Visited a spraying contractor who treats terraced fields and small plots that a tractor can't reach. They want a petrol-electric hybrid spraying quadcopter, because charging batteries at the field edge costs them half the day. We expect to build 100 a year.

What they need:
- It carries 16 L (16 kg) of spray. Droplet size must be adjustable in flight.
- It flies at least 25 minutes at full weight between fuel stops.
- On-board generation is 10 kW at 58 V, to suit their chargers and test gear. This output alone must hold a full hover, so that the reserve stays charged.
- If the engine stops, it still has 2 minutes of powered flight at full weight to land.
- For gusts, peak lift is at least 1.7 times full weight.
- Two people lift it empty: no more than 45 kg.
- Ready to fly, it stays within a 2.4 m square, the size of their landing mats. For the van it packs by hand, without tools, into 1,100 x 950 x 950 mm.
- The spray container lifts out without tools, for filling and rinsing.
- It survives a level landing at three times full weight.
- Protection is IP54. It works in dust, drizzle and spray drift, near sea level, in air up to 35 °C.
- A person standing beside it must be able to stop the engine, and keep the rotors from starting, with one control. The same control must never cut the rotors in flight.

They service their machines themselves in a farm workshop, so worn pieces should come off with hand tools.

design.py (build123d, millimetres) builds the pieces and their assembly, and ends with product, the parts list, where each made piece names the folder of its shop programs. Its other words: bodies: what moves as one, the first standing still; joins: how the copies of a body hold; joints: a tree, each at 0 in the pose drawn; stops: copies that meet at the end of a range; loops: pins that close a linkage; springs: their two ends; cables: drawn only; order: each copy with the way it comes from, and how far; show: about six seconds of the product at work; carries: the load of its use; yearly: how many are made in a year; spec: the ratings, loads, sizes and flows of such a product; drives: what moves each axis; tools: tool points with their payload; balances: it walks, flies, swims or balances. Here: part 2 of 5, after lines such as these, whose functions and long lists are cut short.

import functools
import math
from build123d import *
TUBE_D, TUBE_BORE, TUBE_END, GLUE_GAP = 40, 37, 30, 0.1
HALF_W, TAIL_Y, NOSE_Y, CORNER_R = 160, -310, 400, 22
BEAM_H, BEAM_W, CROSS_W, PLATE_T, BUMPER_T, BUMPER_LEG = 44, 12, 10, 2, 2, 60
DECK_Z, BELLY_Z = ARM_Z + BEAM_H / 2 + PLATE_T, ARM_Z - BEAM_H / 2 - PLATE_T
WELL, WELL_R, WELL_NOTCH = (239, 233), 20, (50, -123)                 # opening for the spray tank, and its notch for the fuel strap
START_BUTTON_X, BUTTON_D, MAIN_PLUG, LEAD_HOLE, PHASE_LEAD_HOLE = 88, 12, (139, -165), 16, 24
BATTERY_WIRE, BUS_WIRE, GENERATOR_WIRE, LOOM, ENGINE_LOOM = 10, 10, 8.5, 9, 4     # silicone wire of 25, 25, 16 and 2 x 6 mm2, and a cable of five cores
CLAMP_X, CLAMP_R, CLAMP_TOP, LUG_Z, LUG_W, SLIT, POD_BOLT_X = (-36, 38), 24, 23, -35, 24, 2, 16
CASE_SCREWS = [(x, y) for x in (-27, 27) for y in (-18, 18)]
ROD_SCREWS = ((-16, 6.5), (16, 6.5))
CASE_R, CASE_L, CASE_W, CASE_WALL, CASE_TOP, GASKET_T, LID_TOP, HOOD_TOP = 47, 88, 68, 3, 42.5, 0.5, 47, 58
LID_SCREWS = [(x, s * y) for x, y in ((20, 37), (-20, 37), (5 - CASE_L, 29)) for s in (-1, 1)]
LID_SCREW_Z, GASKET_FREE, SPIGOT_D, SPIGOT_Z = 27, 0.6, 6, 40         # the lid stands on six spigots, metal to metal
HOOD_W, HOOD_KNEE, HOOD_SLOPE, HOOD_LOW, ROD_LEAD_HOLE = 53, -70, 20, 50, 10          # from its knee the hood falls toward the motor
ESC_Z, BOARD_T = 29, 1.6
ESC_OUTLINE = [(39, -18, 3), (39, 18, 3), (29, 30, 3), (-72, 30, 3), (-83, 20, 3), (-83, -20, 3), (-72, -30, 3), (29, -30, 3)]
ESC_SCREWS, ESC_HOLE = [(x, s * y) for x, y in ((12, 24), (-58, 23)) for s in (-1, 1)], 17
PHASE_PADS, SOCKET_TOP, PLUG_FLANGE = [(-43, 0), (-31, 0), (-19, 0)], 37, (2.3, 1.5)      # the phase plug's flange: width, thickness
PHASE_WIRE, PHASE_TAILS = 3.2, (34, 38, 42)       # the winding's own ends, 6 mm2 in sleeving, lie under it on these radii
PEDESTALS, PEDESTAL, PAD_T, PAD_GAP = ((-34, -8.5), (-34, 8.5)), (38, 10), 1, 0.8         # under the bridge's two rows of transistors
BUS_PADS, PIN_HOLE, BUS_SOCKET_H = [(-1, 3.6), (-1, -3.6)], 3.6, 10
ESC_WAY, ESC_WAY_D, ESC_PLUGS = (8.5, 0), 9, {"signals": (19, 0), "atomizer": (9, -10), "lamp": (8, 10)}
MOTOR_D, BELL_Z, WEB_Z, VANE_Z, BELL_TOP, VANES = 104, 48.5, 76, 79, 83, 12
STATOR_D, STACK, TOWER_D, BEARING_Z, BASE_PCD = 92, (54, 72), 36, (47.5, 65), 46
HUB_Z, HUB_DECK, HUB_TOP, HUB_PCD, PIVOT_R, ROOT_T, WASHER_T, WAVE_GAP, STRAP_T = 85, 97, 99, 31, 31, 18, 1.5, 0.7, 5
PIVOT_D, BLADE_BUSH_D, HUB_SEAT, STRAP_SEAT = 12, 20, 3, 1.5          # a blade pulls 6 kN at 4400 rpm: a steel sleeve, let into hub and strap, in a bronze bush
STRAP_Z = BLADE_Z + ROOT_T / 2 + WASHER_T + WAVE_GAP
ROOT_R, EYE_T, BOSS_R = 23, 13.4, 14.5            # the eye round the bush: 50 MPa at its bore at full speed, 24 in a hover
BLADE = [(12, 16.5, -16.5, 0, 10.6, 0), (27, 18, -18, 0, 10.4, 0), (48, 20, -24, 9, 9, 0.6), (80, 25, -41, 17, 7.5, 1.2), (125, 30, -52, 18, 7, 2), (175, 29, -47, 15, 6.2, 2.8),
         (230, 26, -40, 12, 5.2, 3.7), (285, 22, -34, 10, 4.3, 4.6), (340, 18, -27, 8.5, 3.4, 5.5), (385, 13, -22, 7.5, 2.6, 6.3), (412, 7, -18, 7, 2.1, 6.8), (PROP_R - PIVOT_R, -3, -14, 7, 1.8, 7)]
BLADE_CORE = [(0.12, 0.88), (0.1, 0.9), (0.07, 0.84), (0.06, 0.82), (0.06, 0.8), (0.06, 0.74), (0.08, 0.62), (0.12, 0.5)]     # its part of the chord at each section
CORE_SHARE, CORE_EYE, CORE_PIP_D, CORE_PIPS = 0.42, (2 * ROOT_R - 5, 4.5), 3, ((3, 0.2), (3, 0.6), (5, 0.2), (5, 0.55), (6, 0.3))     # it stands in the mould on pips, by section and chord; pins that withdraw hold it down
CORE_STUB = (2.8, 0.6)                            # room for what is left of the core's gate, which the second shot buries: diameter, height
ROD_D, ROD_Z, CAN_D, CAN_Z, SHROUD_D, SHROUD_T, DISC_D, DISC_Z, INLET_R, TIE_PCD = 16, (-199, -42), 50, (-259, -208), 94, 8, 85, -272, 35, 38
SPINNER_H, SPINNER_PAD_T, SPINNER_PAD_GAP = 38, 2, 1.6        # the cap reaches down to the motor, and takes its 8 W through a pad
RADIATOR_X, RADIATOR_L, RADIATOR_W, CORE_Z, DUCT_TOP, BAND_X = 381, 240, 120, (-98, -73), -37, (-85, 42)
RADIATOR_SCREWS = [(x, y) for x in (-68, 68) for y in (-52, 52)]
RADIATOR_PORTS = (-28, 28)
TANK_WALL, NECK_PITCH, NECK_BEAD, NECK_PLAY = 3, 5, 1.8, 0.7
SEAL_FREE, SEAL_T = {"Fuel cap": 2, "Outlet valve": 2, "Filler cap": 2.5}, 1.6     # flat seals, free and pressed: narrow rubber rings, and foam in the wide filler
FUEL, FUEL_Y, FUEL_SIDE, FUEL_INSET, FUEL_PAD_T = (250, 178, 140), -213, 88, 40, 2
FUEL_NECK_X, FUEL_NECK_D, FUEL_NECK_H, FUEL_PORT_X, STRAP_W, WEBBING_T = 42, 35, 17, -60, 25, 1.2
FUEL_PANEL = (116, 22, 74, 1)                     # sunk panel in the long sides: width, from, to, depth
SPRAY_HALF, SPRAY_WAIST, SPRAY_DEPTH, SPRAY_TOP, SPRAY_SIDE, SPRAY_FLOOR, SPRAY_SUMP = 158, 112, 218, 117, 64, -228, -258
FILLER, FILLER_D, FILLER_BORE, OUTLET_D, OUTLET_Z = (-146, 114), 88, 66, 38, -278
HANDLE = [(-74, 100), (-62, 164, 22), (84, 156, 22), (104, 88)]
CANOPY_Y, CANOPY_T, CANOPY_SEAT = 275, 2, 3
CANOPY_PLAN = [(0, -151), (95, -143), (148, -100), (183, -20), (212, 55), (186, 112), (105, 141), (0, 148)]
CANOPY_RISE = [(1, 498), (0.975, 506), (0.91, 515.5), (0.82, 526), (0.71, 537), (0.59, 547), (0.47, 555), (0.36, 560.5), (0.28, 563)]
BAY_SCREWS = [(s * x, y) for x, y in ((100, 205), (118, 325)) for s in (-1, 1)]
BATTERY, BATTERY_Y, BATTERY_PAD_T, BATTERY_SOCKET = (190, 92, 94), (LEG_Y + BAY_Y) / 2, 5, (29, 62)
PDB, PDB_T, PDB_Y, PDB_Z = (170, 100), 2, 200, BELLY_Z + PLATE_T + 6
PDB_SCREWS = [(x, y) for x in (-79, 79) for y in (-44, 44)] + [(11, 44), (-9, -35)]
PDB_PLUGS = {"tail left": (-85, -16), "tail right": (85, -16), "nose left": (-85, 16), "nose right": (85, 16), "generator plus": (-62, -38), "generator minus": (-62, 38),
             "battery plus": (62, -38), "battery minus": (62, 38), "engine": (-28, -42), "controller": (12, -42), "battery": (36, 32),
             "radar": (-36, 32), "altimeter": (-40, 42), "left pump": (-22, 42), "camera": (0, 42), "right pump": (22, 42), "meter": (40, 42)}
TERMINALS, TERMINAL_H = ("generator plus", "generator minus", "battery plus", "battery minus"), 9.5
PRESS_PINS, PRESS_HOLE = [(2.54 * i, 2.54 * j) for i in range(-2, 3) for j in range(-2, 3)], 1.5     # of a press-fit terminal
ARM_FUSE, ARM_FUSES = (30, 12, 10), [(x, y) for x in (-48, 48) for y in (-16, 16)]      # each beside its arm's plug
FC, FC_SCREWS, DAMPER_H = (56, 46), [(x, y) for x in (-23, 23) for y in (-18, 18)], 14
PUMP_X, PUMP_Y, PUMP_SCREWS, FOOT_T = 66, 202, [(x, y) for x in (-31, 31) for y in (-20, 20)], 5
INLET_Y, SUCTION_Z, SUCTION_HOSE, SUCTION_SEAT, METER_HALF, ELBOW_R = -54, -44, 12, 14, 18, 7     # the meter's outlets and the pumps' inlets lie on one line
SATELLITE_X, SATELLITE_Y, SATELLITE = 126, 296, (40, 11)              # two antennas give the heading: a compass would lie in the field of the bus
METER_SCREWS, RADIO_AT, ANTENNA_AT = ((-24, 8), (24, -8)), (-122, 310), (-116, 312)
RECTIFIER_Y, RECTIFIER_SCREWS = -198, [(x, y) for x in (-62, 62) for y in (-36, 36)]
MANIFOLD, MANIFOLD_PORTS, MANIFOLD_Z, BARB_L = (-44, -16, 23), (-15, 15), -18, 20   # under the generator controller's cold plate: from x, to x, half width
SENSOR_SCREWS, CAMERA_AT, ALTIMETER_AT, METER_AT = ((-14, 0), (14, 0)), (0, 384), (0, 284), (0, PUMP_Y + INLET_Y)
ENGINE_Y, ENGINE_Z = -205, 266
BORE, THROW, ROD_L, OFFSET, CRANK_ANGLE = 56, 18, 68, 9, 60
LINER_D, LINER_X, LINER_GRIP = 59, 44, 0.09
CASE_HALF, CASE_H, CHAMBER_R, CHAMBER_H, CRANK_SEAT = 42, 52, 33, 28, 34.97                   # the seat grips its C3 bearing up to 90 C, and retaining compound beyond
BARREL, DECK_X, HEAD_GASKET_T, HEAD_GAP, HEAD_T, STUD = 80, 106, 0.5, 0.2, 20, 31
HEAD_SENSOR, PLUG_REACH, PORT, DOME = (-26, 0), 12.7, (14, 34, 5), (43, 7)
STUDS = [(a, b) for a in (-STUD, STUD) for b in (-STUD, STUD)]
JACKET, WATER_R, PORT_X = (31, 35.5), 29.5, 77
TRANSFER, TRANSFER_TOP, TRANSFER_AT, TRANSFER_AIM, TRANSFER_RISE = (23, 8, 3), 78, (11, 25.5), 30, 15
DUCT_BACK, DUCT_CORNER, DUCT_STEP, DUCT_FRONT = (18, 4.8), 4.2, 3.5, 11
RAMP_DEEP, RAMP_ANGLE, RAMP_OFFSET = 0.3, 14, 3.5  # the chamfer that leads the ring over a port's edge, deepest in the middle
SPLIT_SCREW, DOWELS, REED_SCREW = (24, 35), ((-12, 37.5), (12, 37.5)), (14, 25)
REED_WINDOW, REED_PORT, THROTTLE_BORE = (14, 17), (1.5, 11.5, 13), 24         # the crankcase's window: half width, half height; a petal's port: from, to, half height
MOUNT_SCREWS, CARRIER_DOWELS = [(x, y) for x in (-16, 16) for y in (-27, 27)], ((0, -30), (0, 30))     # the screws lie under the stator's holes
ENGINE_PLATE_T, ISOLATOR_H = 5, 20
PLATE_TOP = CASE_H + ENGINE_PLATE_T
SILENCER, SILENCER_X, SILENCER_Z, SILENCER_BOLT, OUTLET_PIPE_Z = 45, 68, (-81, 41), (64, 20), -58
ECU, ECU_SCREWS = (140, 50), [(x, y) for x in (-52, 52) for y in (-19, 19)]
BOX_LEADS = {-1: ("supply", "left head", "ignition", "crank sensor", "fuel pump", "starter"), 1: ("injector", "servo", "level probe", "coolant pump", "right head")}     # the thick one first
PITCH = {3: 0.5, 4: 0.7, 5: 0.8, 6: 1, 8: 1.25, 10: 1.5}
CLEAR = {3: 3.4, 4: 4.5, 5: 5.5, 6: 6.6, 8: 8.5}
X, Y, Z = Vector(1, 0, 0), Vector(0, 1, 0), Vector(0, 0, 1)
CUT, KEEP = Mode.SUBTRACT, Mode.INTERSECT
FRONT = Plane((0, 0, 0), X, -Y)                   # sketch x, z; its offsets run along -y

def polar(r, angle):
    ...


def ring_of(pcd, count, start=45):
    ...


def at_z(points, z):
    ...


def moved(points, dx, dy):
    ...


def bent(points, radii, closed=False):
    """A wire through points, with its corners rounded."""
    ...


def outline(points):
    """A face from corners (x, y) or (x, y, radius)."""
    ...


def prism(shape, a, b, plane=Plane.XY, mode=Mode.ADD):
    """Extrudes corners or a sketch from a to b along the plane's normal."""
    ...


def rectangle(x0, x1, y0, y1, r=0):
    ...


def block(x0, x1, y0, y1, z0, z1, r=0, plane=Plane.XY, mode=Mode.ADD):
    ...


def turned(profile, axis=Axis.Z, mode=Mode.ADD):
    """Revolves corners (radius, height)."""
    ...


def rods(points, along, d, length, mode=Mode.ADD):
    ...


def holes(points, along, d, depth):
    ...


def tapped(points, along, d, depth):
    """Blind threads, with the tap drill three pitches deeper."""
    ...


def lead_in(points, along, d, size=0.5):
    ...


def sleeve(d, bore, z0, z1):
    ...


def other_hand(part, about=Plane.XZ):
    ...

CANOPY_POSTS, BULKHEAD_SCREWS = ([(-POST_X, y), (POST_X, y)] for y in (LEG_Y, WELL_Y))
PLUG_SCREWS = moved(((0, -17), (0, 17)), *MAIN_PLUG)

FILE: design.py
def case_outline(inset=0):
    with BuildSketch() as s:
        Circle(CASE_R - inset)
        add(outline(rectangle(inset - CASE_L, 0, inset - CASE_W / 2, CASE_W / 2 - inset, 6 - inset)))
        fillet([v for v in s.vertices() if -40 < v.X < -25], 8 + inset)
    return s.sketch


def case_room():
    """The room inside the case, with a boss left round each lid screw."""
    with BuildSketch() as s:
        add(case_outline(CASE_WALL))
        with Locations(*LID_SCREWS):
            Circle(4.5, mode=CUT)
        fillet([v for v in s.vertices() if any(abs(math.dist((v.X, v.Y), c) - 4.5) < 0.01 for c in LID_SCREWS)
                and len({e.arc_center.to_tuple() if e.geom_type == GeomType.CIRCLE else 0 for e in s.edges() if e.distance_to(v) < 1e-4}) > 1], 3)
    return s.sketch


def pedestal(x=0, y=0):
    a, b = PEDESTAL[0] / 2, PEDESTAL[1] / 2
    return rectangle(x - a, x + a, y - b, y + b, 2)


def make_controller_case():
    floor = CLAMP_TOP + CASE_WALL
    with BuildPart() as p:
        prism(case_outline(), CLAMP_TOP, CASE_TOP)
        prism(case_room(), floor, CASE_TOP, mode=CUT)
        rods(at_z(ESC_SCREWS, floor), Z, 7, ESC_Z - floor)
        for at in PEDESTALS:
            prism(pedestal(*at), floor, ESC_Z - PAD_GAP)
        holes(at_z(ESC_SCREWS, CLAMP_TOP), Z, 3, ESC_Z - CLAMP_TOP)
        holes(at_z(LID_SCREWS, CLAMP_TOP), Z, CLEAR[3], CASE_TOP - CLAMP_TOP)
        holes(at_z(LID_SCREWS, CLAMP_TOP), Z, 6, LID_SCREW_Z - CLAMP_TOP)
        holes(at_z(LID_SCREWS, SPIGOT_Z), Z, SPIGOT_D + 0.2, CASE_TOP - SPIGOT_Z)
        holes(at_z(CASE_SCREWS, CLAMP_TOP), Z, CLEAR[4], CASE_WALL)
        holes([(0, 0, CLAMP_TOP)], Z, ESC_HOLE, CASE_WALL)
    return p.part


def make_case_gasket():
    with BuildPart() as p:
        prism(case_outline(), 0, GASKET_FREE)
        prism(case_room(), 0, GASKET_FREE, mode=CUT)
        holes(at_z(LID_SCREWS, 0), Z, SPIGOT_D + 0.2, GASKET_FREE)
    return p.part


def hood_slope():
    return Pos(HOOD_KNEE, 0, HOOD_TOP) * Rot(0, HOOD_SLOPE, 0)


def make_case_lid():
    low = CASE_TOP + GASKET_T
    with BuildPart() as p:
        prism(case_outline(), low, LID_TOP)
        block(-CASE_L, -MOTOR_D / 2 - 1.5, -HOOD_W / 2, HOOD_W / 2, LID_TOP, HOOD_TOP, 5)          # hood over the capacitors
        block(0, 20, -HOOD_W, HOOD_W, 0, 10, plane=Plane(hood_slope()), mode=CUT)
        for end, top in ((-MOTOR_D / 2 - 3.5, HOOD_LOW), (HOOD_KNEE, HOOD_TOP - 2)):
            block(2 - CASE_L, end, 3 - HOOD_W / 2, HOOD_W / 2 - 3, low, top, 4, mode=CUT)
        rods(at_z(LID_SCREWS, SPIGOT_Z), Z, SPIGOT_D, low - SPIGOT_Z)
        holes(at_z(LID_SCREWS, SPIGOT_Z), Z, 3, LID_TOP - SPIGOT_Z)
        holes(at_z(ring_of(BASE_PCD, 4), low), Z, CLEAR[4], LID_TOP - low)
        holes([(0, 0, low)], Z, 22, LID_TOP - low)
        phase_housing(low, LID_TOP, 0.2, CUT)
        phase_housing(LID_TOP - PLUG_FLANGE[1], LID_TOP, PLUG_FLANGE[0] + 0.2, CUT)
    return p.part


def bare_board(corners, screws, d=3.2, t=BOARD_T):
    prism(corners, 0, t)
    holes(at_z(screws, 0), Z, d, t)


def make_rotor_controller():
    with BuildPart() as p:
        bare_board(ESC_OUTLINE, ESC_SCREWS)
        holes(at_z(BUS_PADS + PHASE_PADS, 0), Z, PIN_HOLE, BOARD_T)
        holes(at_z([ESC_WAY], 0), Z, ESC_WAY_D, BOARD_T)                                           # lets the small plugs through
    return p.part


def phase_housing(z0, z1, grow=0, mode=Mode.ADD):
    block(PHASE_PADS[0][0] - 4 - grow, PHASE_PADS[-1][0] + 4 + grow, -3.5 - grow, 3.5 + grow, z0, z1, 3 + grow, mode=mode)


def make_phase_socket():
    top = ESC_Z + BOARD_T
    with BuildPart() as p:
        phase_housing(top, SOCKET_TOP)
        rods(at_z(PHASE_PADS, top), -Z, PIN_HOLE - 0.2, BOARD_T)
        holes(at_z(PHASE_PADS, top + 0.5), Z, 4, SOCKET_TOP - top)
        lead_in(at_z(PHASE_PADS, SOCKET_TOP), -Z, 4)
    return p.part


def make_phase_plug():
    """Potted on the winding's tails, on which it swings in under the motor's base. The lid passes over it from below and traps its flange; it finds its socket as the lid goes on."""
    wide, thick = PLUG_FLANGE
    with BuildPart() as p:
        phase_housing(SOCKET_TOP + 0.3, LID_TOP - thick)
        phase_housing(LID_TOP - thick, LID_TOP, wide)
        block(-PHASE_TAILS[-1] - 3, 3 - PHASE_TAILS[0], -3.5, 3.5, LID_TOP, LID_TOP + PHASE_WIRE + 0.2, 2)
        rods(at_z(PHASE_PADS, SOCKET_TOP + 0.3), -Z, 4, 5.7)
    return p.part


def make_bus_socket():
    """Under the board, in the way to the tube."""
    x, y = BUS_PADS[0]
    with BuildPart() as p:
        block(x - 3, x + 3, -y - 3, y + 3, ESC_Z - BUS_SOCKET_H, ESC_Z, 2.9)
        rods(at_z(BUS_PADS, ESC_Z), Z, PIN_HOLE - 0.2, BOARD_T)
        holes(at_z(BUS_PADS, ESC_Z - BUS_SOCKET_H), Z, 4, 8)
    return p.part


def make_thermal_pad():                           # soft ceramic-filled gap pad of 6 W/mK, which insulates to 5 kV: 0.2 K/W for the pair
    with BuildPart() as p:
        prism(pedestal(), 0, PAD_T)
    return p.part


MOTOR_SEAT = 27.975                               # still grips its ring at 95 C; sealed bearings with C3 clearance
MOTOR_BASE = [(14.5, LID_TOP), (28, LID_TOP), (28, 53), (19.5, 53), (19.5, STACK[0]), (17.98, STACK[0]), (17.98, 72.5), (17.5, 73), (14.5, 73), (MOTOR_SEAT / 2, 72.5), (MOTOR_SEAT / 2, BEARING_Z[1]), (12, BEARING_Z[1]),
              (12, BEARING_Z[0] + 8), (MOTOR_SEAT / 2, BEARING_Z[0] + 8), (MOTOR_SEAT / 2, LID_TOP + 0.5)]


def make_motor_base():
    with BuildPart() as p:
        turned(MOTOR_BASE)
        holes(at_z(ring_of(BASE_PCD, 4), LID_TOP), Z, 4, 6)
    return p.part


def slots(count, r0, r1, width):
    with BuildSketch() as s:
        with PolarLocations((r0 + r1) / 2, count):
            Rectangle(r1 - r0, width)
    return s.sketch


def stator(d, bore, stack, count, depth, width):
    with BuildPart() as p:
        turned(rectangle(bore / 2, d / 2, *stack))
        prism(slots(count, d / 2 - depth, d / 2 + 1, width), *stack, mode=CUT)
        holes(at_z(ring_of((d + bore) / 2 - depth, 6, 0), stack[0]), Z, (d - bore) / 2 - depth - 7, stack[1] - stack[0])
    return p.part


def winding(d, stack, count, depth, width):
    with BuildPart() as p:
        prism(slots(count, d / 2 - depth + 0.3, d / 2 - 2, width - 0.4), *stack)
        for z0, z1 in ((stack[0] - 3.5, stack[0]), (stack[1], stack[1] + 3.5)):
            turned(rectangle(d / 2 - depth - 1, d / 2 - 1.5, z0, z1))
    return p.part


def magnet_ring(d, stator_d, stack, count):
    """A steel ring with its magnets, 0.5 off the stator."""
    r = stator_d / 2 + 0.5
    with BuildPart() as p:
        turned(rectangle(r, d / 2, stack[0] - 1, stack[1] + 1))
        prism(slots(count, r - 1, r + 2.5, 1.2), stack[0] - 1, stack[1] + 1, mode=CUT)
    return p.part


def make_rotor_stator():
    return stator(STATOR_D, TOWER_D + 0.04, STACK, 36, 13, 3.6)


def make_rotor_winding():
    return winding(STATOR_D, STACK, 36, 13, 3.6)


def make_rotor_magnets():
    return magnet_ring(MOTOR_D - 3.1, STATOR_D, STACK, 42)


BELL = [(MOTOR_D / 2 - 1.5, BELL_Z), (MOTOR_D / 2, BELL_Z), (MOTOR_D / 2, BELL_TOP), (6.5, BELL_TOP), (6.5, WEB_Z), (MOTOR_D / 2 - 3, WEB_Z), (MOTOR_D / 2 - 3, STACK[1] + 1), (MOTOR_D / 2 - 1.5, STACK[1] + 1)]


def sector(angle, count, r0, r1, rib, corner):
    """The room between two of `count` ribs, about `angle`."""
    slope, back = math.tan(math.pi / count), rib / 2 / math.sin(math.pi / count)
    c, s = polar(1, angle)
    return [(x * c - y * s, x * s + y * c, corner) for x, y in ((r0, (back - r0) * slope), (r1, (back - r1) * slope), (r1, (r1 - back) * slope), (r0, (r0 - back) * slope))]


def make_bell():
    with BuildPart() as p:
        turned(BELL)
        for k in range(VANES):                    # the vanes draw air through the stator and throw it out under the lid
            prism(sector(360 * k / VANES, VANES, 22, 60, 4, 3.2), VANE_Z, BELL_TOP, mode=CUT)
        holes(at_z(ring_of(76, VANES, 0), WEB_Z), Z, 12, VANE_Z - WEB_Z)
        holes(at_z(ring_of(HUB_PCD, 4), WEB_Z), Z, 4, BELL_TOP - WEB_Z)
    return p.part


def make_bell_lid():
    with BuildPart() as p:
        turned(rectangle(8.3, MOTOR_D / 2, 0, HUB_Z - BELL_TOP))
        holes(at_z(ring_of(HUB_PCD, 4), 0), Z, CLEAR[4], HUB_Z - BELL_TOP)
    return p.part


JOURNAL = 12.01
ROTOR_SHAFT = [(0, 89), (7.5, 89), (7.98, 88.5), (7.98, BELL_TOP), (6.52, BELL_TOP), (6.52, WEB_Z + 0.6), (JOURNAL / 2, WEB_Z + 0.1), (JOURNAL / 2, 48.2), (5.6, 47.8), (4.3, 47.8), (4.3, 46.3), (5, 46.3), (5, 40.7), (4.3, 40), (0, 40)]


def make_rotor_shaft():
    with BuildPart() as p:
        turned(ROTOR_SHAFT)
    return p.part


SPACER_D, SPACER_BORE, SHAFT_SPACER_L, BEARING_SPACER_L = 16, 12.1, WEB_Z - BEARING_Z[1] - 8, BEARING_Z[1] - BEARING_Z[0] - 8


def make_shaft_spacer():
    return sleeve(SPACER_D, SPACER_BORE, 0, SHAFT_SPACER_L)


def make_bearing_spacer():                        # takes the nut's pull past the balls
    return sleeve(SPACER_D, SPACER_BORE, 0, BEARING_SPACER_L)


def propeller_outline(waist, end):
    """The hull of a circle in the middle and one at each pivot."""
    lean = math.degrees(math.acos((waist - end) / PIVOT_R))
    x, y = polar(end, lean)
    top = waist / math.sin(math.radians(lean))
    side = (waist - (PIVOT_R + end) * math.cos(math.radians(lean))) / math.sin(math.radians(lean))
    a = PIVOT_R + end
    return [(a, -side, end), (a, side, end), (0, top, waist), (-a, side, end), (-a, -side, end), (0, -top, waist)]


PIVOTS = [(-PIVOT_R, 0), (PIVOT_R, 0)]


def make_hub():
    with BuildPart() as p:
        prism(propeller_outline(21, 12), HUB_Z, HUB_DECK)
        rods(at_z(PIVOTS, HUB_DECK), Z, 22, HUB_TOP - HUB_DECK)
        holes(at_z(PIVOTS, HUB_Z), Z, 8, HUB_TOP - HUB_Z)
        holes(at_z(PIVOTS, HUB_TOP), -Z, PIVOT_D, HUB_SEAT)
        lead_in(at_z(PIVOTS, HUB_TOP), -Z, PIVOT_D, 0.3)
        holes(at_z(ring_of(HUB_PCD, 4), HUB_Z), Z, CLEAR[4], HUB_DECK - HUB_Z)
        holes([(0, 0, HUB_Z)], Z, 16, HUB_DECK - HUB_Z)
        lead_in([(0, 0, HUB_Z)], Z, 16)
    return p.part


def make_hub_strap():
    with BuildPart() as p:
        prism(propeller_outline(15, 12), 0, STRAP_T)
        holes(at_z(PIVOTS, 0), Z, CLEAR[8], STRAP_T)
        holes(at_z(PIVOTS, 0), Z, PIVOT_D, STRAP_SEAT)
        lead_in(at_z(PIVOTS, 0), Z, PIVOT_D, 0.3)
        block(-15, 15, -7, 7, 0, STRAP_T, 6, mode=CUT)
    return p.part


PIVOT_GROUND, PIVOT_L = PIVOT_D - 0.03, STRAP_Z + STRAP_SEAT - HUB_TOP + HUB_SEAT
PIVOT_SLEEVE = rectangle(4.1, PIVOT_GROUND / 2, 0, PIVOT_L)
BLADE_BUSH_L = ROOT_T - 0.4
BLADE_BUSH = [(6.02, BLADE_BUSH_L), (BLADE_BUSH_D / 2, BLADE_BUSH_L), (BLADE_BUSH_D / 2, 0.5), (BLADE_BUSH_D / 2 - 0.3, 0), (6.02, 0)]


def make_pivot_sleeve():                          # the screw clamps it between hub and strap, and bears no shear itself
    with BuildPart() as p:
        turned(PIVOT_SLEEVE)
    return p.part


def make_blade_bush():
    with BuildPart() as p:
        turned(BLADE_BUSH)
    return p.part


def camber(row, u):
    """The blade's middle line, from the leading edge (u = 0) to the trailing edge."""
    x, lead, trail, pitch, _, rise = row
    y = lead + (trail - lead) * u
    return Vector(x, y, rise + y * math.tan(math.radians(pitch)) + (lead - trail) * 0.14 * u * (1 - u) * min(pitch / 7, 1))


def flanks(row, steps, share=1):
    """Points on the upper and the lower side of a section, or at a share of its thickness."""
    skew = 1 - 0.45 * min(row[3] / 7, 1)
    half = [share * (0.5 + (row[4] / 2 - 0.5) * max(4 * u ** skew * (1 - u ** skew), 0) ** (0.8 - 0.2 * skew)) for u in steps]
    return [[camber(row, u) + Z * (s * h) for u, h in zip(steps, half)] for s in (1, -1)]


def aerofoil(row):
    upper, lower = flanks(row, [(1 - math.cos(math.pi * k / 10)) / 2 for k in range(11)])
    even = list(range(11))
    return Face(Wire([Edge.make_spline(upper, parameters=even), Edge.make_line(upper[-1], lower[-1]), Edge.make_spline(lower[::-1], parameters=even), Edge.make_line(lower[0], upper[0])]))


def core_section(row, front, back):
    upper, lower = flanks(row, [front + (back - front) * k / 6 for k in range(7)], CORE_SHARE)
    sides = [[Edge.make_spline(side[:4]), Edge.make_spline(side[3:]), Edge.make_line(side[-1], other[0])] for side, other in ((upper, lower[::-1]), (lower[::-1], upper))]
    return Face(Wire(sides[0] + sides[1]))


@functools.cache
def blade_form():
    sections = [aerofoil(row) for row in BLADE]
    with BuildPart() as p:
        loft(sections)
        upper = [(ROOT_R, 5.5), (ROOT_R - 0.1, EYE_T / 2), (BOSS_R, EYE_T / 2), (BOSS_R - 0.1, ROOT_T / 2), (0, ROOT_T / 2)]      # root, with a boss for each washer
        turned([(r, -z) for r, z in upper[::-1]] + upper)
        holes([(0, 0, -ROOT_T / 2)], Z, BLADE_BUSH_D - 0.08, ROOT_T)
    return p.part


@functools.cache
def blade_core_room():
    sections = [core_section(row, *chord) for row, chord in zip(BLADE, BLADE_CORE)]
    with BuildPart() as p:
        loft(sections, ruled=True)
        rods([(0, 0, -CORE_EYE[1] / 2)], Z, *CORE_EYE)
        rods([camber(BLADE[k], u) - Z * ROOT_T for k, u in CORE_PIPS], Z, CORE_PIP_D, ROOT_T)
    return p.part


@functools.cache
def make_ccw_blade_core():
    with BuildPart() as p:
        add(blade_core_room())
        add(blade_form(), mode=KEEP)
    return p.part


def core_gate_stub():
    with BuildPart() as p:
        rods([(1 - CORE_EYE[0] / 2, 0, 0)], -X, CORE_STUB[0], 1 + CORE_STUB[1])
    return p.part


@functools.cache
def make_ccw_blade():
    with BuildPart() as p:
        add(blade_form())
        add([blade_core_room(), core_gate_stub()], mode=CUT)
    return p.part


def make_cw_blade_core():
    return other_hand(make_ccw_blade_core())


def make_cw_blade():
    return other_hand(make_ccw_blade())


# ---------------------------------------------------------------- atomizer; the inlet lies toward -x
ROD_MOUNT = [(ROD_LEAD_HOLE / 2, LUG_Z), (25, LUG_Z), (25, LUG_Z - 4), (12, LUG_Z - 4), (12, -45), (10, -47), (10, -76), (8.5, -76), (8.05, -75.5), (8.05, ROD_Z[1]), (ROD_LEAD_HOLE / 2, ROD_Z[1])]
CAP_BOSS_Z = CAN_Z[0] + SPINNER_H + SPINNER_PAD_GAP
ATOMIZER_CAP = [(ROD_LEAD_HOLE / 2, CAP_BOSS_Z), (14, CAP_BOSS_Z), (14, CAN_Z[1] - 3), (22.4, CAN_Z[1] - 3), (22.9, CAN_Z[1] - 2.5), (22.9, CAN_Z[1]), (28, CAN_Z[1]), (28, -203), (26, -201), (10, -201), (10, -165), (8.5, -165), (8.05, -165.5), (8.05, ROD_Z[0]), (ROD_LEAD_HOLE / 2, ROD_Z[0])]
SHROUD_LOW, INLET_H = CAN_Z[0] - SHROUD_T, 14
SPINNER_SCREWS = ((0, -9.5), (0, 9.5))


def make_rod_mount():
    with BuildPart() as p:
        turned(ROD_MOUNT)
        holes(at_z(ROD_SCREWS, LUG_Z), -Z, CLEAR[4], 4)
    return p.part


def make_rod_lead_sleeve():                       # seals the atomizer's lead from the arm's tube into the rod's mount
    return sleeve(ROD_LEAD_HOLE + 0.8, 3, LUG_Z - 6, -TUBE_BORE / 2)


def make_drop_rod():
    return sleeve(ROD_D, ROD_D - 3, *ROD_Z)


def make_atomizer_cap():
    with BuildPart() as p:
        turned(ATOMIZER_CAP)
        holes(at_z(ring_of(TIE_PCD, 3, 0), CAN_Z[1] - 3), Z, 3, 10)
    return p.part


def make_atomizer_pad():                          # the same gap pad of 6 W/mK: 0.6 K/W
    return sleeve(26, ROD_LEAD_HOLE, 0, SPINNER_PAD_T)


def make_atomizer_can():
    return sleeve(CAN_D, CAN_D - 4, *CAN_Z)


def make_atomizer_shroud():
    r, top = SHROUD_D / 2, CAN_Z[0]
    with BuildPart() as p:
        turned([(4, SHROUD_LOW), (r, SHROUD_LOW), (r, top - 1, 1.5), (CAN_D / 2 + 2, top), (22.8, top), (22.8, top + 2), (21.5, top + 2), (21.5, top), (4, top)])
        rods([(-INLET_R, 0, top - 2)], Z, 15, INLET_H + 2)
        holes([(-INLET_R, 0, top + INLET_H)], -Z, 5.1, INLET_H + 5)
        holes([(-INLET_R, 0, top - 4)], X, 4, INLET_R - 12)                                        # the liquid's way to the middle of the disc
        holes([(-12, 0, top - 2)], -Z, 4, SHROUD_T)
        seats = ring_of(TIE_PCD, 3, 0) + list(SPINNER_SCREWS)
        holes(at_z(seats, SHROUD_LOW), Z, CLEAR[3], SHROUD_T + 3)
        holes(at_z(seats, SHROUD_LOW), Z, 6.2, 3.2)
    return p.part


def make_atomizer_motor():
    with BuildPart() as p:
        turned([(3.1, 0), (15, 0), (15, SPINNER_H, 2), (0, SPINNER_H), (0, 35), (12.5, 35), (12.5, 8), (3.1, 8)])
        holes(at_z(SPINNER_SCREWS, 0), Z, 3, 7)
    return p.part


def make_atomizer_spindle():
    seat = DISC_Z + 3 - CAN_Z[0]
    with BuildPart() as p:
        turned([(0, 34.9), (12.4, 34.9), (12.4, 8.1), (3.05, 8.1), (3.05, seat), (2.5, seat), (2.5, seat - 5), (2, seat - 5), (2, seat - 11), (0, seat - 11)])
        block(2, 3, -3, 3, seat - 5, seat, mode=CUT)
    return p.part


def make_spray_disc():
    with BuildPart() as p:
        turned([(0, -2), (6, -2), (10, 0), (DISC_D / 2, 0), (DISC_D / 2, 1.5), (6, 1.5), (5, 3), (0, 3)])
        prism(slots(24, 17, DISC_D / 2 - 0.5, 1.2), 1.5, 3.5)                                      # vanes
        with BuildSketch(Plane.XY.offset(-2)):
            Circle(2.6)
            with Locations((3.1, 0)):
                Rectangle(2, 6, mode=CUT)
        extrude(amount=5, mode=CUT)
    return p.part


def make_grommet(d, length, wall):
    with BuildPart() as p:
        turned([(d / 2 - wall, 1, 0.3), (d / 2 + 1.5, 1), (d / 2 + 1.5, 0), (d / 2 + 0.15, 0), (d / 2 + 0.15, 0.5 - length), (d / 2 - 0.2, -length), (d / 2 - wall, -length)])
    return p.part


def insert_holes(side):
    """Where the leads of the engine box pass a sealing insert, and their diameters: the thick one in the middle."""
    return dict(zip(BOX_LEADS[side], [(0, 0, ENGINE_LOOM), *((x, y, 2.5) for x, y in ring_of(9.6, len(BOX_LEADS[side]) - 1, 0))]))


def make_sealing_insert(leads):
    r = LEAD_HOLE / 2
    with BuildPart() as p:
        turned([(0, 2), (r + 2, 2), (r + 2, 0), (r + 0.6, 0), (r + 0.6, -3.5), (r - 0.3, -5), (0, -5)])
        for x, y, d in leads.values():
            holes([(x, y, -5)], Z, d, 7)
    return p.part


def make_push_in_fitting():
    with BuildPart() as p:
        turned([(1.8, -17), (3, -17), (3, 0), (6, 0), (6, 11), (5, 11), (5, 13), (6.5, 13), (6.5, 15), (4.1, 15), (4.1, 1), (1.8, 1)])
        with BuildSketch():
            RegularPolygon(6.5, 6, major_radius=False)
            Circle(5, mode=CUT)
        extrude(amount=5)
    return p.part


# ---------------------------------------------------------------- radiator, from the arm's axis
def make_radiator():
    a, b, (z0, z1) = RADIATOR_L / 2, RADIATOR_W / 2, CORE_Z
    with BuildPart() as p:
        block(-a, a, -b, b, z0, z1, 4)
        with BuildSketch(Plane.XY.offset(z0)):    # air ways between the flat tubes
            with GridLocations(49, 9.4, 4, 10):
                Rectangle(47, 7)
        extrude(amount=z1 - z0, mode=CUT)
        for s in (-1, 1):
            for x in (-75, -25, 25, 75):
                block(x - 17, x + 17, s * (b - 1.5), s * b, z0 + 5, z1 - 7, mode=CUT)
        rods([(-a, y, z0 + 11) for y in RADIATOR_PORTS], -X, 16, 7)
        rods([(-a, y, z0 + 11) for y in RADIATOR_PORTS], -X, 10, 22)
        holes([(-a - 22, y, z0 + 11) for y in RADIATOR_PORTS], X, 7, 30)
        rods([(a, 0, z1 - 9)], X, 14, 6)          # filler plug, at the top of the circuit
        holes(at_z(RADIATOR_SCREWS, z1), -Z, 4, 9)
    return p.part


def make_radiator_duct():
    a, b, low = RADIATOR_L / 2, RADIATOR_W / 2, CORE_Z[1]
    with BuildPart() as p:
        block(-a, a, -b, b, low, DUCT_TOP, 4)
        block(-a - 2, a + 2, -b - 2, b + 2, DUCT_TOP - 3, DUCT_TOP, 6)
        block(-a - 1.5, a + 1.5, -b - 1.5, b + 1.5, low, low + 3, 5.5)
        for y in (-20, 20):
            block(-a - 3, -a, y - 1.5, y + 1.5, low, DUCT_TOP)
        block(2 - a, a - 2, 2 - b, b - 2, low + 3, DUCT_TOP, 2, mode=CUT)
        block(20 - a, a - 20, 13 - b, b - 13, low, low + 3, 4, mode=CUT)
        for x in BAND_X:                          # bridges with a saddle for the tube
            block(x - 8, x + 8, 1 - b, b - 1, DUCT_TOP - 5, DUCT_TOP)
            block(x - 8, x + 8, -13, 13, DUCT_TOP, -15)
            block(x - 5, x + 5, -13, 13, -29, -25, mode=CUT)
        holes([(-a, 0, 0)], X, TUBE_D, 2 * a)
        holes(at_z(RADIATOR_SCREWS, low), Z, CLEAR[4], 3)
    return p.part

def make_duct_band():
    with BuildPart() as p:
        for grow, mode in ((0.7, Mode.ADD), (0, CUT)):
            r = TUBE_D / 2 + grow
            prism([(-r, r, r), (-r, -25 - grow, 7 + grow), (r, -25 - grow, 7 + grow), (r, r, r)], -4.5, 4.5, Plane.YZ, mode)
        block(-5, 5, 20.3, 22, -12, -4)
    return p.part


# ---------------------------------------------------------------- tanks
def neck_thread(mouth, way, d, in_cap=False):
    """A moulded thread of one and a half turns, or its groove in a cap, which bears on the lower flank. The cap's first turn is open to its mouth, so that its thread starts blunt."""
    play = NECK_PLAY if in_cap else 0
    r, crest, start = d / 2, d / 2 + NECK_BEAD + play, -11.5
    section = [(r - 0.5, -1.5 - play / 10), (crest, -0.5 + play / 3), (crest, 0.5 + play / 2), (r - 0.5, 1.5 + play)]
    entry = [(r - 0.5, -NECK_PITCH), (crest, -NECK_PITCH), *section[2:]]
    for turn in (-1, -0.5, 0, 0.5, 1, 1.5) if in_cap else (0, 0.5, 1):
        path = Edge.make_helix(NECK_PITCH, NECK_PITCH / 2, r)
        half_turn = Solid.sweep(Face(Wire.make_polygon([(x, 0, z) for x, z in (entry if turn < 0 else section)])), path, is_frenet=True)
        add(facing(mouth, way, Y) * Pos(0, 0, start + turn * NECK_PITCH) * Rot(0, 0, 360 * turn) * half_turn, mode=CUT if in_cap else Mode.ADD)


def fuel_tank_form(wall):
    """The tank's outside, or with a wall the room in it."""
    w, d, h = FUEL
    slope = math.atan2(FUEL_INSET, h - FUEL_SIDE)
    side, inset = FUEL_SIDE - wall * math.tan(slope / 2), FUEL_INSET + wall * math.tan(math.pi / 4 - slope / 2)
    rows = [(wall, wall, 36 - wall), (side, wall, 36 - wall), (h - wall, inset, 24 - wall)]
    sections = [Pos(0, 0, z) * outline(rectangle(i - w / 2, w / 2 - i, i - d / 2, d / 2 - i, r)) for z, i, r in rows]
    with BuildPart() as p:
        loft(sections, ruled=True)
        for (z, _, _), r in zip(rows, (18, 28, 16)):
            fillet([e for e in p.edges() if abs(e.start_point().Z - z) + abs(e.end_point().Z - z) < 1e-3], r - wall)
        wide, z0, z1, deep = FUEL_PANEL
        for s in (-1, 1):
            block(-(wide + wall) / 2, (wide + wall) / 2, z0 - wall / 2, z1 + wall / 2, s * (d / 2 - wall - deep), s * d, 8 + wall / 2, FRONT, CUT)
        rods([(FUEL_NECK_X, 0, h - 10)], Z, FUEL_NECK_D - 2 * wall, FUEL_NECK_H + 10 - wall)
        fillet([e for e in p.edges(Select.NEW) if abs(e.center().Z - h + wall) < 1e-3], 0.5 + wall)
        if not wall:
            neck_thread((FUEL_NECK_X, 0, h + FUEL_NECK_H), Z, FUEL_NECK_D)
    return p.part


def make_fuel_tank():
    with BuildPart() as p:
        add(fuel_tank_form(0))
        add(fuel_tank_form(TANK_WALL), mode=CUT)
        holes([(FUEL_NECK_X, 0, FUEL[2] + FUEL_NECK_H)], -Z, FUEL_NECK_D - 10, 5)
        holes([(FUEL_PORT_X, 0, FUEL[2])], -Z, 16, 5)
    return p.part


def screw_cap(d, thread, height, ribs):
    """Its seal face lies on z = 0."""
    turned([(0, 3), (d / 2, 3, 2), (d / 2, 3 - height), (thread / 2 + NECK_PLAY, 3 - height), (thread / 2 + NECK_PLAY, 0), (0, 0)])
    rods(at_z(ring_of(d - 1.5, ribs), 3 - height), Z, 4 if d - thread > 9 else 3, height - 2.5)
    neck_thread((0, 0, -SEAL_T), Z, thread, True)
    holes([(0, 0, 0)], Z, 4, 3)                   # for the breather


def make_fuel_cap():
    with BuildPart() as p:
        screw_cap(45, FUEL_NECK_D, 19, 10)
        holes(at_z(ring_of(9, 2), 0), Z, 1.5, 3)  # under the vent's umbrella
    return p.part


def make_fuel_cap_seal():
    return sleeve(FUEL_NECK_D - 1, FUEL_NECK_D - 6, 0, SEAL_FREE["Fuel cap"])


def make_filler_cap_seal():                       # closed-cell EPDM
    return sleeve(FILLER_D + 1, FILLER_BORE + 10, 0, SEAL_FREE["Filler cap"])


def make_outlet_valve_seal():
    return sleeve(OUTLET_D - 1, OUTLET_D - 6, 0, SEAL_FREE["Outlet valve"])


def make_breather():
    with BuildPart() as p:
        turned([(0, -6), (1.5, -6), (2, -1.2), (4, -1.2), (4, 0), (2.15, 0), (2.15, 3), (0.8, 3), (0.8, -5), (0, -5)])
    return p.part


def make_fuel_vent():
    """The duckbill lets air in; the umbrella on the cap lets vapour out."""
    with BuildPart() as p:
        turned([(0, -6), (1.5, -6), (2, -1.2), (3, -1.2), (3, 0), (2.15, 0), (2.15, 3), (6.5, 3), (6.5, 3.3), (2, 4), (0.8, 4), (0.8, -5), (0, -5)])
    return p.part


def make_fuel_pickup():
    """Grommet with feed and return nipples."""
    with BuildPart() as p:
        turned([(0, 4), (12, 4, 1.5), (12, 0), (8.4, 0), (8.4, -3.2), (9, -3.4), (7.5, -6), (3, -6), (3, -108), (7, -110), (7, -132), (0, -132)])
        rods([(0, 0, 4)], Z, 14, 24)
        rods([(0, 0, z) for z in (12, 22)], -Y, 3.4, 16)
    return p.part


def make_fuel_pad():
    with BuildPart() as p:
        block(-105, 105, -69, 69, 0, FUEL_PAD_T, 18)
    return p.part


def loop(corners, plane, width):
    """A strap round corners (x, y, radius)."""
    inner = outline(corners)
    prism(Face(inner.outer_wire().offset_2d(WEBBING_T)), -width / 2, width / 2, plane)
    prism(inner, -width / 2, width / 2, plane, CUT)


def make_fuel_strap():
    foot, a, b = DECK_Z + FUEL_PAD_T, FUEL_Y - FUEL[1] / 2, FUEL_Y + FUEL[1] / 2
    well, side, top = WELL_NOTCH[1], foot + FUEL_SIDE, foot + FUEL[2]
    with BuildPart() as p:
        loop([(TAIL_Y, BELLY_Z), (well, BELLY_Z), (well, DECK_Z), (b, side, 27), (b - FUEL_INSET, top, 16), (a + FUEL_INSET, top, 16), (a, side, 23), (TAIL_Y, DECK_Z)], Plane.YZ, STRAP_W)
    return p.part


FILLER_WAY = Vector(-1, 0, 1).normalized()


def spray_tank_form(wall):
    """From the deck. The shoulders rest on it."""
    shoulder = SPRAY_HALF - SPRAY_TOP + SPRAY_SIDE
    half = [(28, SPRAY_SUMP, 30), (SPRAY_WAIST, SPRAY_FLOOR, 24), (SPRAY_WAIST, 0, 4), (SPRAY_HALF, 0, 14), (SPRAY_HALF, SPRAY_SIDE, 24), (shoulder, SPRAY_TOP, 24)]
    profile = outline(half + [(-x, z, r) for x, z, r in half[::-1]])
    if wall:
        profile = Face(profile.outer_wire().offset_2d(-wall))
    path = bent([(p[0], 0, p[1]) for p in HANDLE], [p[2] if len(p) > 2 else 0 for p in HANDLE])
    start = Vector(HANDLE[0][0], 0, HANDLE[0][1])
    grip = Plane(start, Y, Vector(HANDLE[1][0], 0, HANDLE[1][1]) - start) * outline(rectangle(wall - 17, 17 - wall, wall - 15, 15 - wall, 11 - wall))
    with BuildPart() as p:
        prism(profile, wall - SPRAY_DEPTH / 2, SPRAY_DEPTH / 2 - wall, FRONT)
        fillet([e for f in p.faces().filter_by(Axis.Y) for e in f.edges()], 13 - wall)
        rods([Vector(FILLER[0], 0, FILLER[1]) - FILLER_WAY * wall], -FILLER_WAY, FILLER_D - 2 * wall, 62)
        fillet(p.edges(Select.NEW), 2 + wall)
        sweep(grip, path)
        fillet(p.edges(Select.NEW), 2 + wall)
        rods([(0, 0, OUTLET_Z + wall)], Z, OUTLET_D - 2 * wall, 35)
        fillet(p.edges(Select.NEW), 2 + wall)
        if not wall:
            neck_thread((FILLER[0], 0, FILLER[1]), FILLER_WAY, FILLER_D)
            neck_thread((0, 0, OUTLET_Z), -Z, OUTLET_D)
    return p.part


def make_spray_tank():
    with BuildPart() as p:
        add(spray_tank_form(0))
        add(spray_tank_form(TANK_WALL), mode=CUT)
        holes([(FILLER[0], 0, FILLER[1])], -FILLER_WAY, FILLER_BORE, 5)
        holes([(0, 0, OUTLET_Z)], Z, 24, 5)
    return p.part


def make_filler_cap():
    with BuildPart() as p:
        screw_cap(100, FILLER_D, 19, 28)
    return p.part


def make_outlet_valve():
    with BuildPart() as p:
        turned([(0, -26), (11, -26), (11, -4), (24, -4, 2), (24, 16), (OUTLET_D / 2 + NECK_PLAY, 16), (OUTLET_D / 2 + NECK_PLAY, 0), (11, 0), (11, 40), (9, 40), (9, 0), (5, -4), (5, -22), (0, -22)])
        neck_thread((0, 0, SEAL_T), -Z, OUTLET_D, True)
        rods([(0, 8, -16)], Y, 9, 30)
        holes([(0, 0, -16)], Y, 7, 38)
        holes([(0, -12, z) for z in (8, 18, 28)], Y, 6, 3.5)
    return p.part


# ---------------------------------------------------------------- nose bay
def canopy_section(size, z, inset=0, narrow=1):
    plan = [Vector(x, y) for x, y in CANOPY_PLAN] + [Vector(-x, y) for x, y in CANOPY_PLAN[-2:0:-1]]
    plan = [Vector(p.X * narrow, p.Y) * size for p in plan]
    outward = [(b - a).cross(Z).normalized() for a, b in zip(plan[-1:] + plan, plan[1:] + plan[:1])]
    return Face(Wire([Edge.make_spline([p - n * inset + Z * z for p, n in zip(plan, outward)], periodic=True, parameters=list(range(len(plan) + 1)))]))


def canopy_rows(wall):
    rows, last = [], len(CANOPY_RISE) - 1
    for k, (size, z) in enumerate(CANOPY_RISE):
        (s0, z0), (s1, z1) = CANOPY_RISE[max(k - 1, 0)], CANOPY_RISE[min(k + 1, last)]
        slope = math.atan2(z1 - z0, (s0 - s1) * 170)
        rows.append((size, z, wall / math.sin(slope)) if k == 0 else (size, z - wall, wall * math.tan(slope / 2)) if k == last else (size, z - wall * math.cos(slope), wall * math.sin(slope)))
    return rows


def canopy_form(wall):
    sections = [canopy_section(*row) for row in canopy_rows(wall)]
    with BuildPart() as p:
        loft(sections)
    return p.part


CANOPY_TOP = CANOPY_RISE[-1][1]
BAY_SIZE, BAY_TOP = CANOPY_RISE[CANOPY_SEAT][0], canopy_rows(CANOPY_T)[CANOPY_SEAT][1] - 2.5


def make_canopy():
    with BuildPart() as p:
        add(canopy_form(0))
        add(canopy_form(CANOPY_T), mode=CUT)
        holes(at_z(moved(CANOPY_POSTS, 0, -CANOPY_Y), CANOPY_TOP), -Z, CLEAR[4], 5)
    return p.part


def make_bay_wall():
    outer = [canopy_section(BAY_SIZE, DECK_Z, 0, 0.84), canopy_section(BAY_SIZE, BAY_TOP - 4, 1, 0.98)]
    inner = [canopy_section(BAY_SIZE, DECK_Z, 2, 0.84), canopy_section(BAY_SIZE, BAY_TOP - 4, 3, 0.98)]
    rim, mouth = canopy_section(BAY_SIZE, 0, 0), canopy_section(BAY_SIZE, 0, 8)
    with BuildPart() as p:
        loft(outer, ruled=True)
        loft(inner, ruled=True, mode=CUT)
        prism(Face(rim.outer_wire(), [mouth.outer_wire()]), BAY_TOP - 4, BAY_TOP)
        for s in (-1, 1):                         # a shelf for each satellite receiver
            y, r = SATELLITE_Y - CANOPY_Y, SATELLITE[0] / 2 - 2
            prism((rim & outline(rectangle(s * (SATELLITE_X - r), s * 2 * SATELLITE_X, y - r, y + r, r - 2))).face(), BAY_TOP - 4, BAY_TOP)
        for x, y in moved(BAY_SCREWS, 0, -CANOPY_Y):
            reach = 9 if y < 0 else 27
            block(x - math.copysign(5, x), x + math.copysign(reach, x), y - 5, y + 5, DECK_Z, DECK_Z + 4, 2)
            holes([(x, y, DECK_Z)], Z, CLEAR[3], 4)
    return p.part


def make_bay_gasket():
    """Its rim follows the canopy's inside at the height to which the foam is pressed."""
    thick, pressed, width = 5, 3.3, 4
    rim = section(make_canopy(), Plane.XY.offset(BAY_TOP + pressed)).face().inner_wires()[0]
    points = [rim @ (k / 48) for k in range(48)]
    edges = [Edge.make_spline([Vector(q.X, q.Y) - Vector(q.X, q.Y).normalized() * inset for q in points], periodic=True) for inset in (0, width)]
    with BuildPart() as p:
        prism(Face(Wire(edges[:1]), [Wire(edges[1:])]), 0, thick)
    return p.part


POST_L = CANOPY_TOP - CANOPY_T - DECK_Z
HANGER_L = BELLY_Z - ENGINE_Z - PLATE_TOP - ISOLATOR_H


def post_profile(d, length, thread, stud, tap):
    """A stud on z = 0 that points down, and a tapped hole in the top."""
    r, root, core = thread / 2, thread / 2 - 0.7 * PITCH[thread], round(tap - PITCH[tap], 1) / 2
    depth = 2.2 * tap
    return [(0, -stud), (root, -stud), (r, r - root - stud), (r, -1.5), (root, -1.5), (root, 0), (d / 2, 0), (d / 2, length), (tap / 2, length), (tap / 2, length - depth), (core, length - depth),
            (core, length - depth - 3 * PITCH[tap]), (0, length - depth - 3 * PITCH[tap])]


CANOPY_POST, HANGER_POST = post_profile(9, POST_L, 4, 8, 4), post_profile(12, HANGER_L, 5, 12, 6)
TOMMY_D, TOMMY_Z = 3, 25                          # cross hole for a bar to tighten a post


def make_canopy_post():
    with BuildPart() as p:
        turned(CANOPY_POST)
        holes([(-10, 0, TOMMY_Z)], X, TOMMY_D, 20)
    return p.part


def make_hanger_post():
    with BuildPart() as p:
        turned(HANGER_POST)
        holes([(-10, 0, TOMMY_Z)], X, TOMMY_D, 20)
    return p.part


def battery_spigot(mode, grip=0):
    (y, z), end = BATTERY_SOCKET, BATTERY[0] / 2
    a, b = 12 + grip, 6 + grip
    prism([(y - a, z - b, 1), (y + a, z - b, 4.5), (y + a, z + b, 4.5), (y - a, z + b, 1)], end - 12, end, Plane.YZ, mode)


def make_battery():
    w, d, h = BATTERY
    with BuildPart() as p:
        block(-w / 2, w / 2, 0, h, -d / 2, d / 2, 5, FRONT)
        battery_spigot(CUT)
    return p.part


def make_battery_plug():
    (y, z), end = BATTERY_SOCKET, BATTERY[0] / 2
    with BuildPart() as p:
        block(end, end + 18, y - 14, y + 14, z - 10, z + 8, 2)
        battery_spigot(Mode.ADD, 0.02)
    return p.part


def make_battery_pad():
    with BuildPart() as p:
        block(-88, 88, -44, 44, 0, BATTERY_PAD_T, 5)
        holes(at_z(moved(SENSOR_SCREWS, 0, ALTIMETER_AT[1] - BATTERY_Y), 0), Z, 7, BATTERY_PAD_T)
    return p.part


def make_battery_strap():
    a, top = BATTERY[0] / 2, PLATE_T + BATTERY_PAD_T + BATTERY[2]
    with BuildPart() as p:
        loop([(-a, 0), (a, 0), (a, top, 5), (-a, top, 5)], FRONT, STRAP_W)
    return p.part


def plain_board(size, screws, t=BOARD_T):
    with BuildPart() as p:
        bare_board(rectangle(-size[0] / 2, size[0] / 2, -size[1] / 2, size[1] / 2, 3), screws, t=t)
    return p.part


def make_power_board():
    with BuildPart() as p:
        add(plain_board(PDB, PDB_SCREWS + FC_SCREWS, PDB_T))
        holes([(x, y, 0) for name in TERMINALS for x, y in moved(PRESS_PINS, *PDB_PLUGS[name])], Z, PRESS_HOLE, PDB_T)
    return p.part


def make_flight_controller():
    return plain_board(FC, FC_SCREWS)


def make_engine_controller():
    return plain_board(ECU, ECU_SCREWS)


SPACER_L = PDB_Z - BELLY_Z - PLATE_T


def make_board_spacer():
    with BuildPart() as p:
        hexagon(5.5, 0, SPACER_L)
        rods([(0, 0, 0)], -Z, 3, 8)
        holes([(0, 0, SPACER_L)], -Z, 3, 5)
    return p.part


def make_arm_fuse():
    w, d, h = ARM_FUSE
    with BuildPart() as p:
        block(-w / 2, w / 2, -d / 2, d / 2, 0, h, 2)
    return p.part


def make_damper():
    with BuildPart() as p:
        rods([(0, 0, 0)], Z, 7, DAMPER_H)
        holes([(0, 0, 0), (0, 0, DAMPER_H - 6)], Z, 3, 6)
    return p.part


def make_generator_controller():
    with BuildPart() as p:
        block(-70, 70, -44, 44, 0, 24, 5)
        x0, x1, half = MANIFOLD
        block(x0, x1, -half, half, MANIFOLD_Z - 8, 0, 3)
        ports = [(x0 - BARB_L, y, MANIFOLD_Z) for y in MANIFOLD_PORTS]
        rods(ports, X, 10, BARB_L)
        holes(ports, X, 7, BARB_L + 10)
        holes(at_z(RECTIFIER_SCREWS, 0), Z, 4, 10)
    return p.part


def make_spray_pump():
    with BuildPart() as p:
        block(-26, 26, -34, 34, -10, 0, 4)
        for y in {y for _, y in PUMP_SCREWS}:
            block(-36, 36, y - 6, y + 6, -FOOT_T, 0, 5)
        rods([(0, -6, -32)], Y, 48, 64)
        block(-26, 26, -57, -7, 6, 40, 8, FRONT)
        rods([(0, -40, SUCTION_Z)], -Y, 18, -40 - INLET_Y - ELBOW_R)
        holes([(0, INLET_Y + ELBOW_R, SUCTION_Z)], Y, 11, 12)
        rods([(0, -24, -57)], -Z, 10, 12)
        holes(at_z(PUMP_SCREWS, 0), -Z, CLEAR[4], FOOT_T)
    return p.part


def suction_barb(start, way, z=0):
    """For hose of 9 bore, along x."""
    turned([(0, start), (4.5, start), (4.5, start + way * (SUCTION_SEAT - 4)), (5, start + way * (SUCTION_SEAT - 4)), (4.3, start + way * SUCTION_SEAT), (0, start + way * SUCTION_SEAT)], Axis((0, 0, z), X))


def make_inlet_elbow():                           # it swivels in the pump's port, on an O-ring and behind a clip
    with BuildPart() as p:
        block(-ELBOW_R, ELBOW_R, -ELBOW_R, ELBOW_R, -ELBOW_R, ELBOW_R, 3, FRONT)
        rods([(0, 0, 0)], Y, 11, ELBOW_R + 11)
        suction_barb(ELBOW_R, 1)
        holes([(-3, 0, 0)], X, 6.5, ELBOW_R + SUCTION_SEAT + 3)
        holes([(0, -3, 0)], Y, 7, ELBOW_R + 14)
    return p.part


SUCTION_L = PUMP_X - ELBOW_R - METER_HALF - 1


def make_suction_hose():                          # stretched on its barbs
    return sleeve(SUCTION_HOSE, 8.8, 0, SUCTION_L)


def sensor_body(w, d, h, r):
    block(-w / 2, w / 2, -d / 2, d / 2, -h, 0, r)
    holes(at_z(SENSOR_SCREWS, 0), -Z, 3, 8)


def make_flow_meter():
    with BuildPart() as p:
        block(-METER_HALF, METER_HALF, -11, 11, -60, 0, 4)
        block(-28, 28, -12, 12, -FOOT_T, 0, 4)
        holes(at_z(METER_SCREWS, 0), -Z, CLEAR[3], FOOT_T)
        rods([(0, 0, -60)], -Z, 9, 14)
        for s in (-1, 1):
            suction_barb(s * METER_HALF, s, SUCTION_Z)
        holes([(-METER_HALF - SUCTION_SEAT, 0, SUCTION_Z)], X, 6.5, 2 * (METER_HALF + SUCTION_SEAT))
        holes([(0, 0, SUCTION_Z)], -Z, 6.5, 30)
    return p.part


def make_radar():
    with BuildPart() as p:
        sensor_body(76, 42, 20, 8)
        chamfer(p.faces().sort_by(Axis.Z)[0].edges(), 3)
    return p.part


def make_camera():                                # with a work lamp on each side
    with BuildPart() as p:
        sensor_body(84, 26, 32, 5)
        rods([(0, 13, -17)], Y, 20, 12)
        rods([(-27, 13, -17), (27, 13, -17)], Y, 22, 4)
    return p.part


def make_satellite_receiver():
    with BuildPart() as p:
        turned([(0, 0), (SATELLITE[0] / 2, 0), (SATELLITE[0] / 2, SATELLITE[1], 4), (0, SATELLITE[1])])
    return p.part


ANTENNA_JACK, SMA_D, SMA_PITCH = (ANTENNA_AT[0] - RADIO_AT[0], ANTENNA_AT[1] - RADIO_AT[1], 0), 6.35, 0.7       # SMA, 1/4-36


def make_radio_receiver():
    with BuildPart() as p:
        block(-14, 14, -24, 24, 0, 14, 2)
        rods([ANTENNA_JACK], -Z, SMA_D, PLATE_T + 6)
    return p.part


def make_antenna():
    with BuildPart() as p:
        turned([(SMA_D / 2, 0), (5, 0), (5, -22), (3.5, -90, 2), (0, -90), (0, -6.5), (SMA_D / 2, -6.5)])
    return p.part


def make_main_plug():
    """Panel socket with its anti-spark loop key. Its terminals lie under the deck, and point to the nose."""
    with BuildPart() as p:
        block(-8, 8, -21, 21, 0, 9, 3)
        block(-6, 6, -12, 12, -36, 0, 3)
        block(0, 44, -12, 12, 3, 14, 2)
        holes(at_z(moved(PLUG_SCREWS, -MAIN_PLUG[0], -MAIN_PLUG[1]), 0), Z, 3, 7)
    return p.part


def make_button():
    with BuildPart() as p:
        turned([(0, -18), (BUTTON_D / 2, -18), (BUTTON_D / 2, 0), (8, 0), (8, 1), (6.5, 2), (4, 2), (4, -4), (0, -4)])
    return p.part


def make_button_cap():
    with BuildPart() as p:
        turned([(0, -4), (4, -4), (4, 3, 1), (0, 3)])
    return p.part


# ---------------------------------------------------------------- engine and generator
def transfer_frame(rise=0):
    """The roof of the upper transfer duct, where it meets the bore: y runs with the jet, z toward the cylinder's foot."""
    return Rot(TRANSFER_AIM, 0, 0) * Plane((TRANSFER_TOP, *TRANSFER_AT), Y, -X).location * Rot(-rise, 0, 0)


DUCT = [(-TRANSFER[0] / 2, DUCT_FRONT), (-TRANSFER[0] / 2, -DUCT_BACK[0], DUCT_CORNER), (TRANSFER[0] / 2, -DUCT_BACK[1], DUCT_CORNER), (TRANSFER[0] / 2, DUCT_FRONT)]


def make_crankcase_half():
    """Above the split; the lower half is the same piece, turned over about y."""
    a, duct = CASE_HALF, Plane.YZ.to_local_coords(Pos(-TRANSFER_TOP, 0, 0) * transfer_frame() * outline(DUCT))
    with BuildPart() as p:
        block(-a, a, -a, a, 0, CASE_H, 3)
        turned([(0, 0), (CHAMBER_R, 0), (CHAMBER_R, CHAMBER_H), (18, CHAMBER_H), (CRANK_SEAT / 2, CHAMBER_H + 0.5), (CRANK_SEAT / 2, CHAMBER_H + 10), (13, CHAMBER_H + 10), (13, CASE_H - 7), (14, CASE_H - 7), (14, CASE_H), (0, CASE_H)], mode=CUT)
        for s in (-1, 1):
            holes([(s * a, 0, s * OFFSET)], X * -s, BORE + 1, 20)
            prism(Pos(0, s * OFFSET) * duct, s * (a - 20), s * a, Plane.YZ, CUT)
            tapped([(s * a, y, s * OFFSET + z) for y, z in STUDS if z > 0], X * -s, 5, 12)
        w, h = REED_WINDOW
        block(-w, w, -h, h, 28, a, 5, FRONT, CUT)                                                  # intake window
        tapped([(s * REED_SCREW[0], -a, REED_SCREW[1] + 8) for s in (-1, 1)], Y, 4, 8)
        x, y = SPLIT_SCREW
        holes([(x, s * y, 0) for s in (-1, 1)], Z, CLEAR[5], CASE_H)
        holes([(x, s * y, CASE_H) for s in (-1, 1)], -Z, 9, 6)
        tapped([(-x, s * y, 0) for s in (-1, 1)], Z, 5, 11)
        holes(at_z(DOWELS, 0), Z, 4, 7)
        tapped(at_z(MOUNT_SCREWS, CASE_H), -Z, 5, 11.5)
        holes(at_z(CARRIER_DOWELS, CASE_H), -Z, 4, 6.5)
    return p.part


def exhaust_port(x=PORT_X, z=0):
    w, h, r = PORT
    return rectangle(x - w / 2, x + w / 2, z - h / 2, z + h / 2, r)


def both_transfers(waste):
    add([waste, other_hand(waste, Plane.XY)], mode=CUT)


def make_cylinder():
    """Along x; the exhaust port faces -y."""
    a = BARREL / 2
    with BuildPart() as duct:
        prism(DUCT, DUCT_STEP, TRANSFER_TOP - CASE_HALF, Plane(transfer_frame()))
        prism(DUCT, 0, 2 * DUCT_STEP, Plane(transfer_frame(TRANSFER_RISE)))
    with BuildPart() as p:
        block(-a, a, -a, a, CASE_HALF, DECK_X, 5, Plane.YZ)
        holes([(CASE_HALF, 0, 0)], X, BORE + 1, DECK_X - CASE_HALF)
        holes([(LINER_X, 0, 0)], X, LINER_D, DECK_X - LINER_X)
        both_transfers(duct.part)
        turned(rectangle(*JACKET, DECK_X - 18, DECK_X), Axis.X, CUT)
        prism(exhaust_port(), 15, a, FRONT, CUT)
        holes([(CASE_HALF, y, z) for y, z in STUDS], X, CLEAR[5], DECK_X - CASE_HALF)
        tapped([(SILENCER_BOLT[0], -a, s * SILENCER_BOLT[1]) for s in (-1, 1)], Y, 5, 11.5)
    return p.part


LINER = [(BORE / 2 + 0.5, LINER_X), (LINER_D / 2 - 0.3, LINER_X), ((LINER_D + LINER_GRIP) / 2, LINER_X + 1.5), ((LINER_D + LINER_GRIP) / 2, DECK_X), (BORE / 2, DECK_X), (BORE / 2, LINER_X + 1.5)]
PORT_EDGES = [(-Y, PORT_X - PORT[0] / 2, PORT_X + PORT[0] / 2)] + [(Z * s, TRANSFER_TOP - TRANSFER[1], TRANSFER_TOP) for s in (-1, 1)]
RAMP_R, RAMP_START = BORE / 2 + RAMP_DEEP + 0.1 - RAMP_OFFSET, 0.1 / math.tan(math.radians(RAMP_ANGLE))       # it starts a little inside the port


def transfer_window():
    """z points out of the liner, against the jet."""
    return transfer_frame() * Pos(0, 0, TRANSFER[1] / 2) * Rot(90, 0, 0)
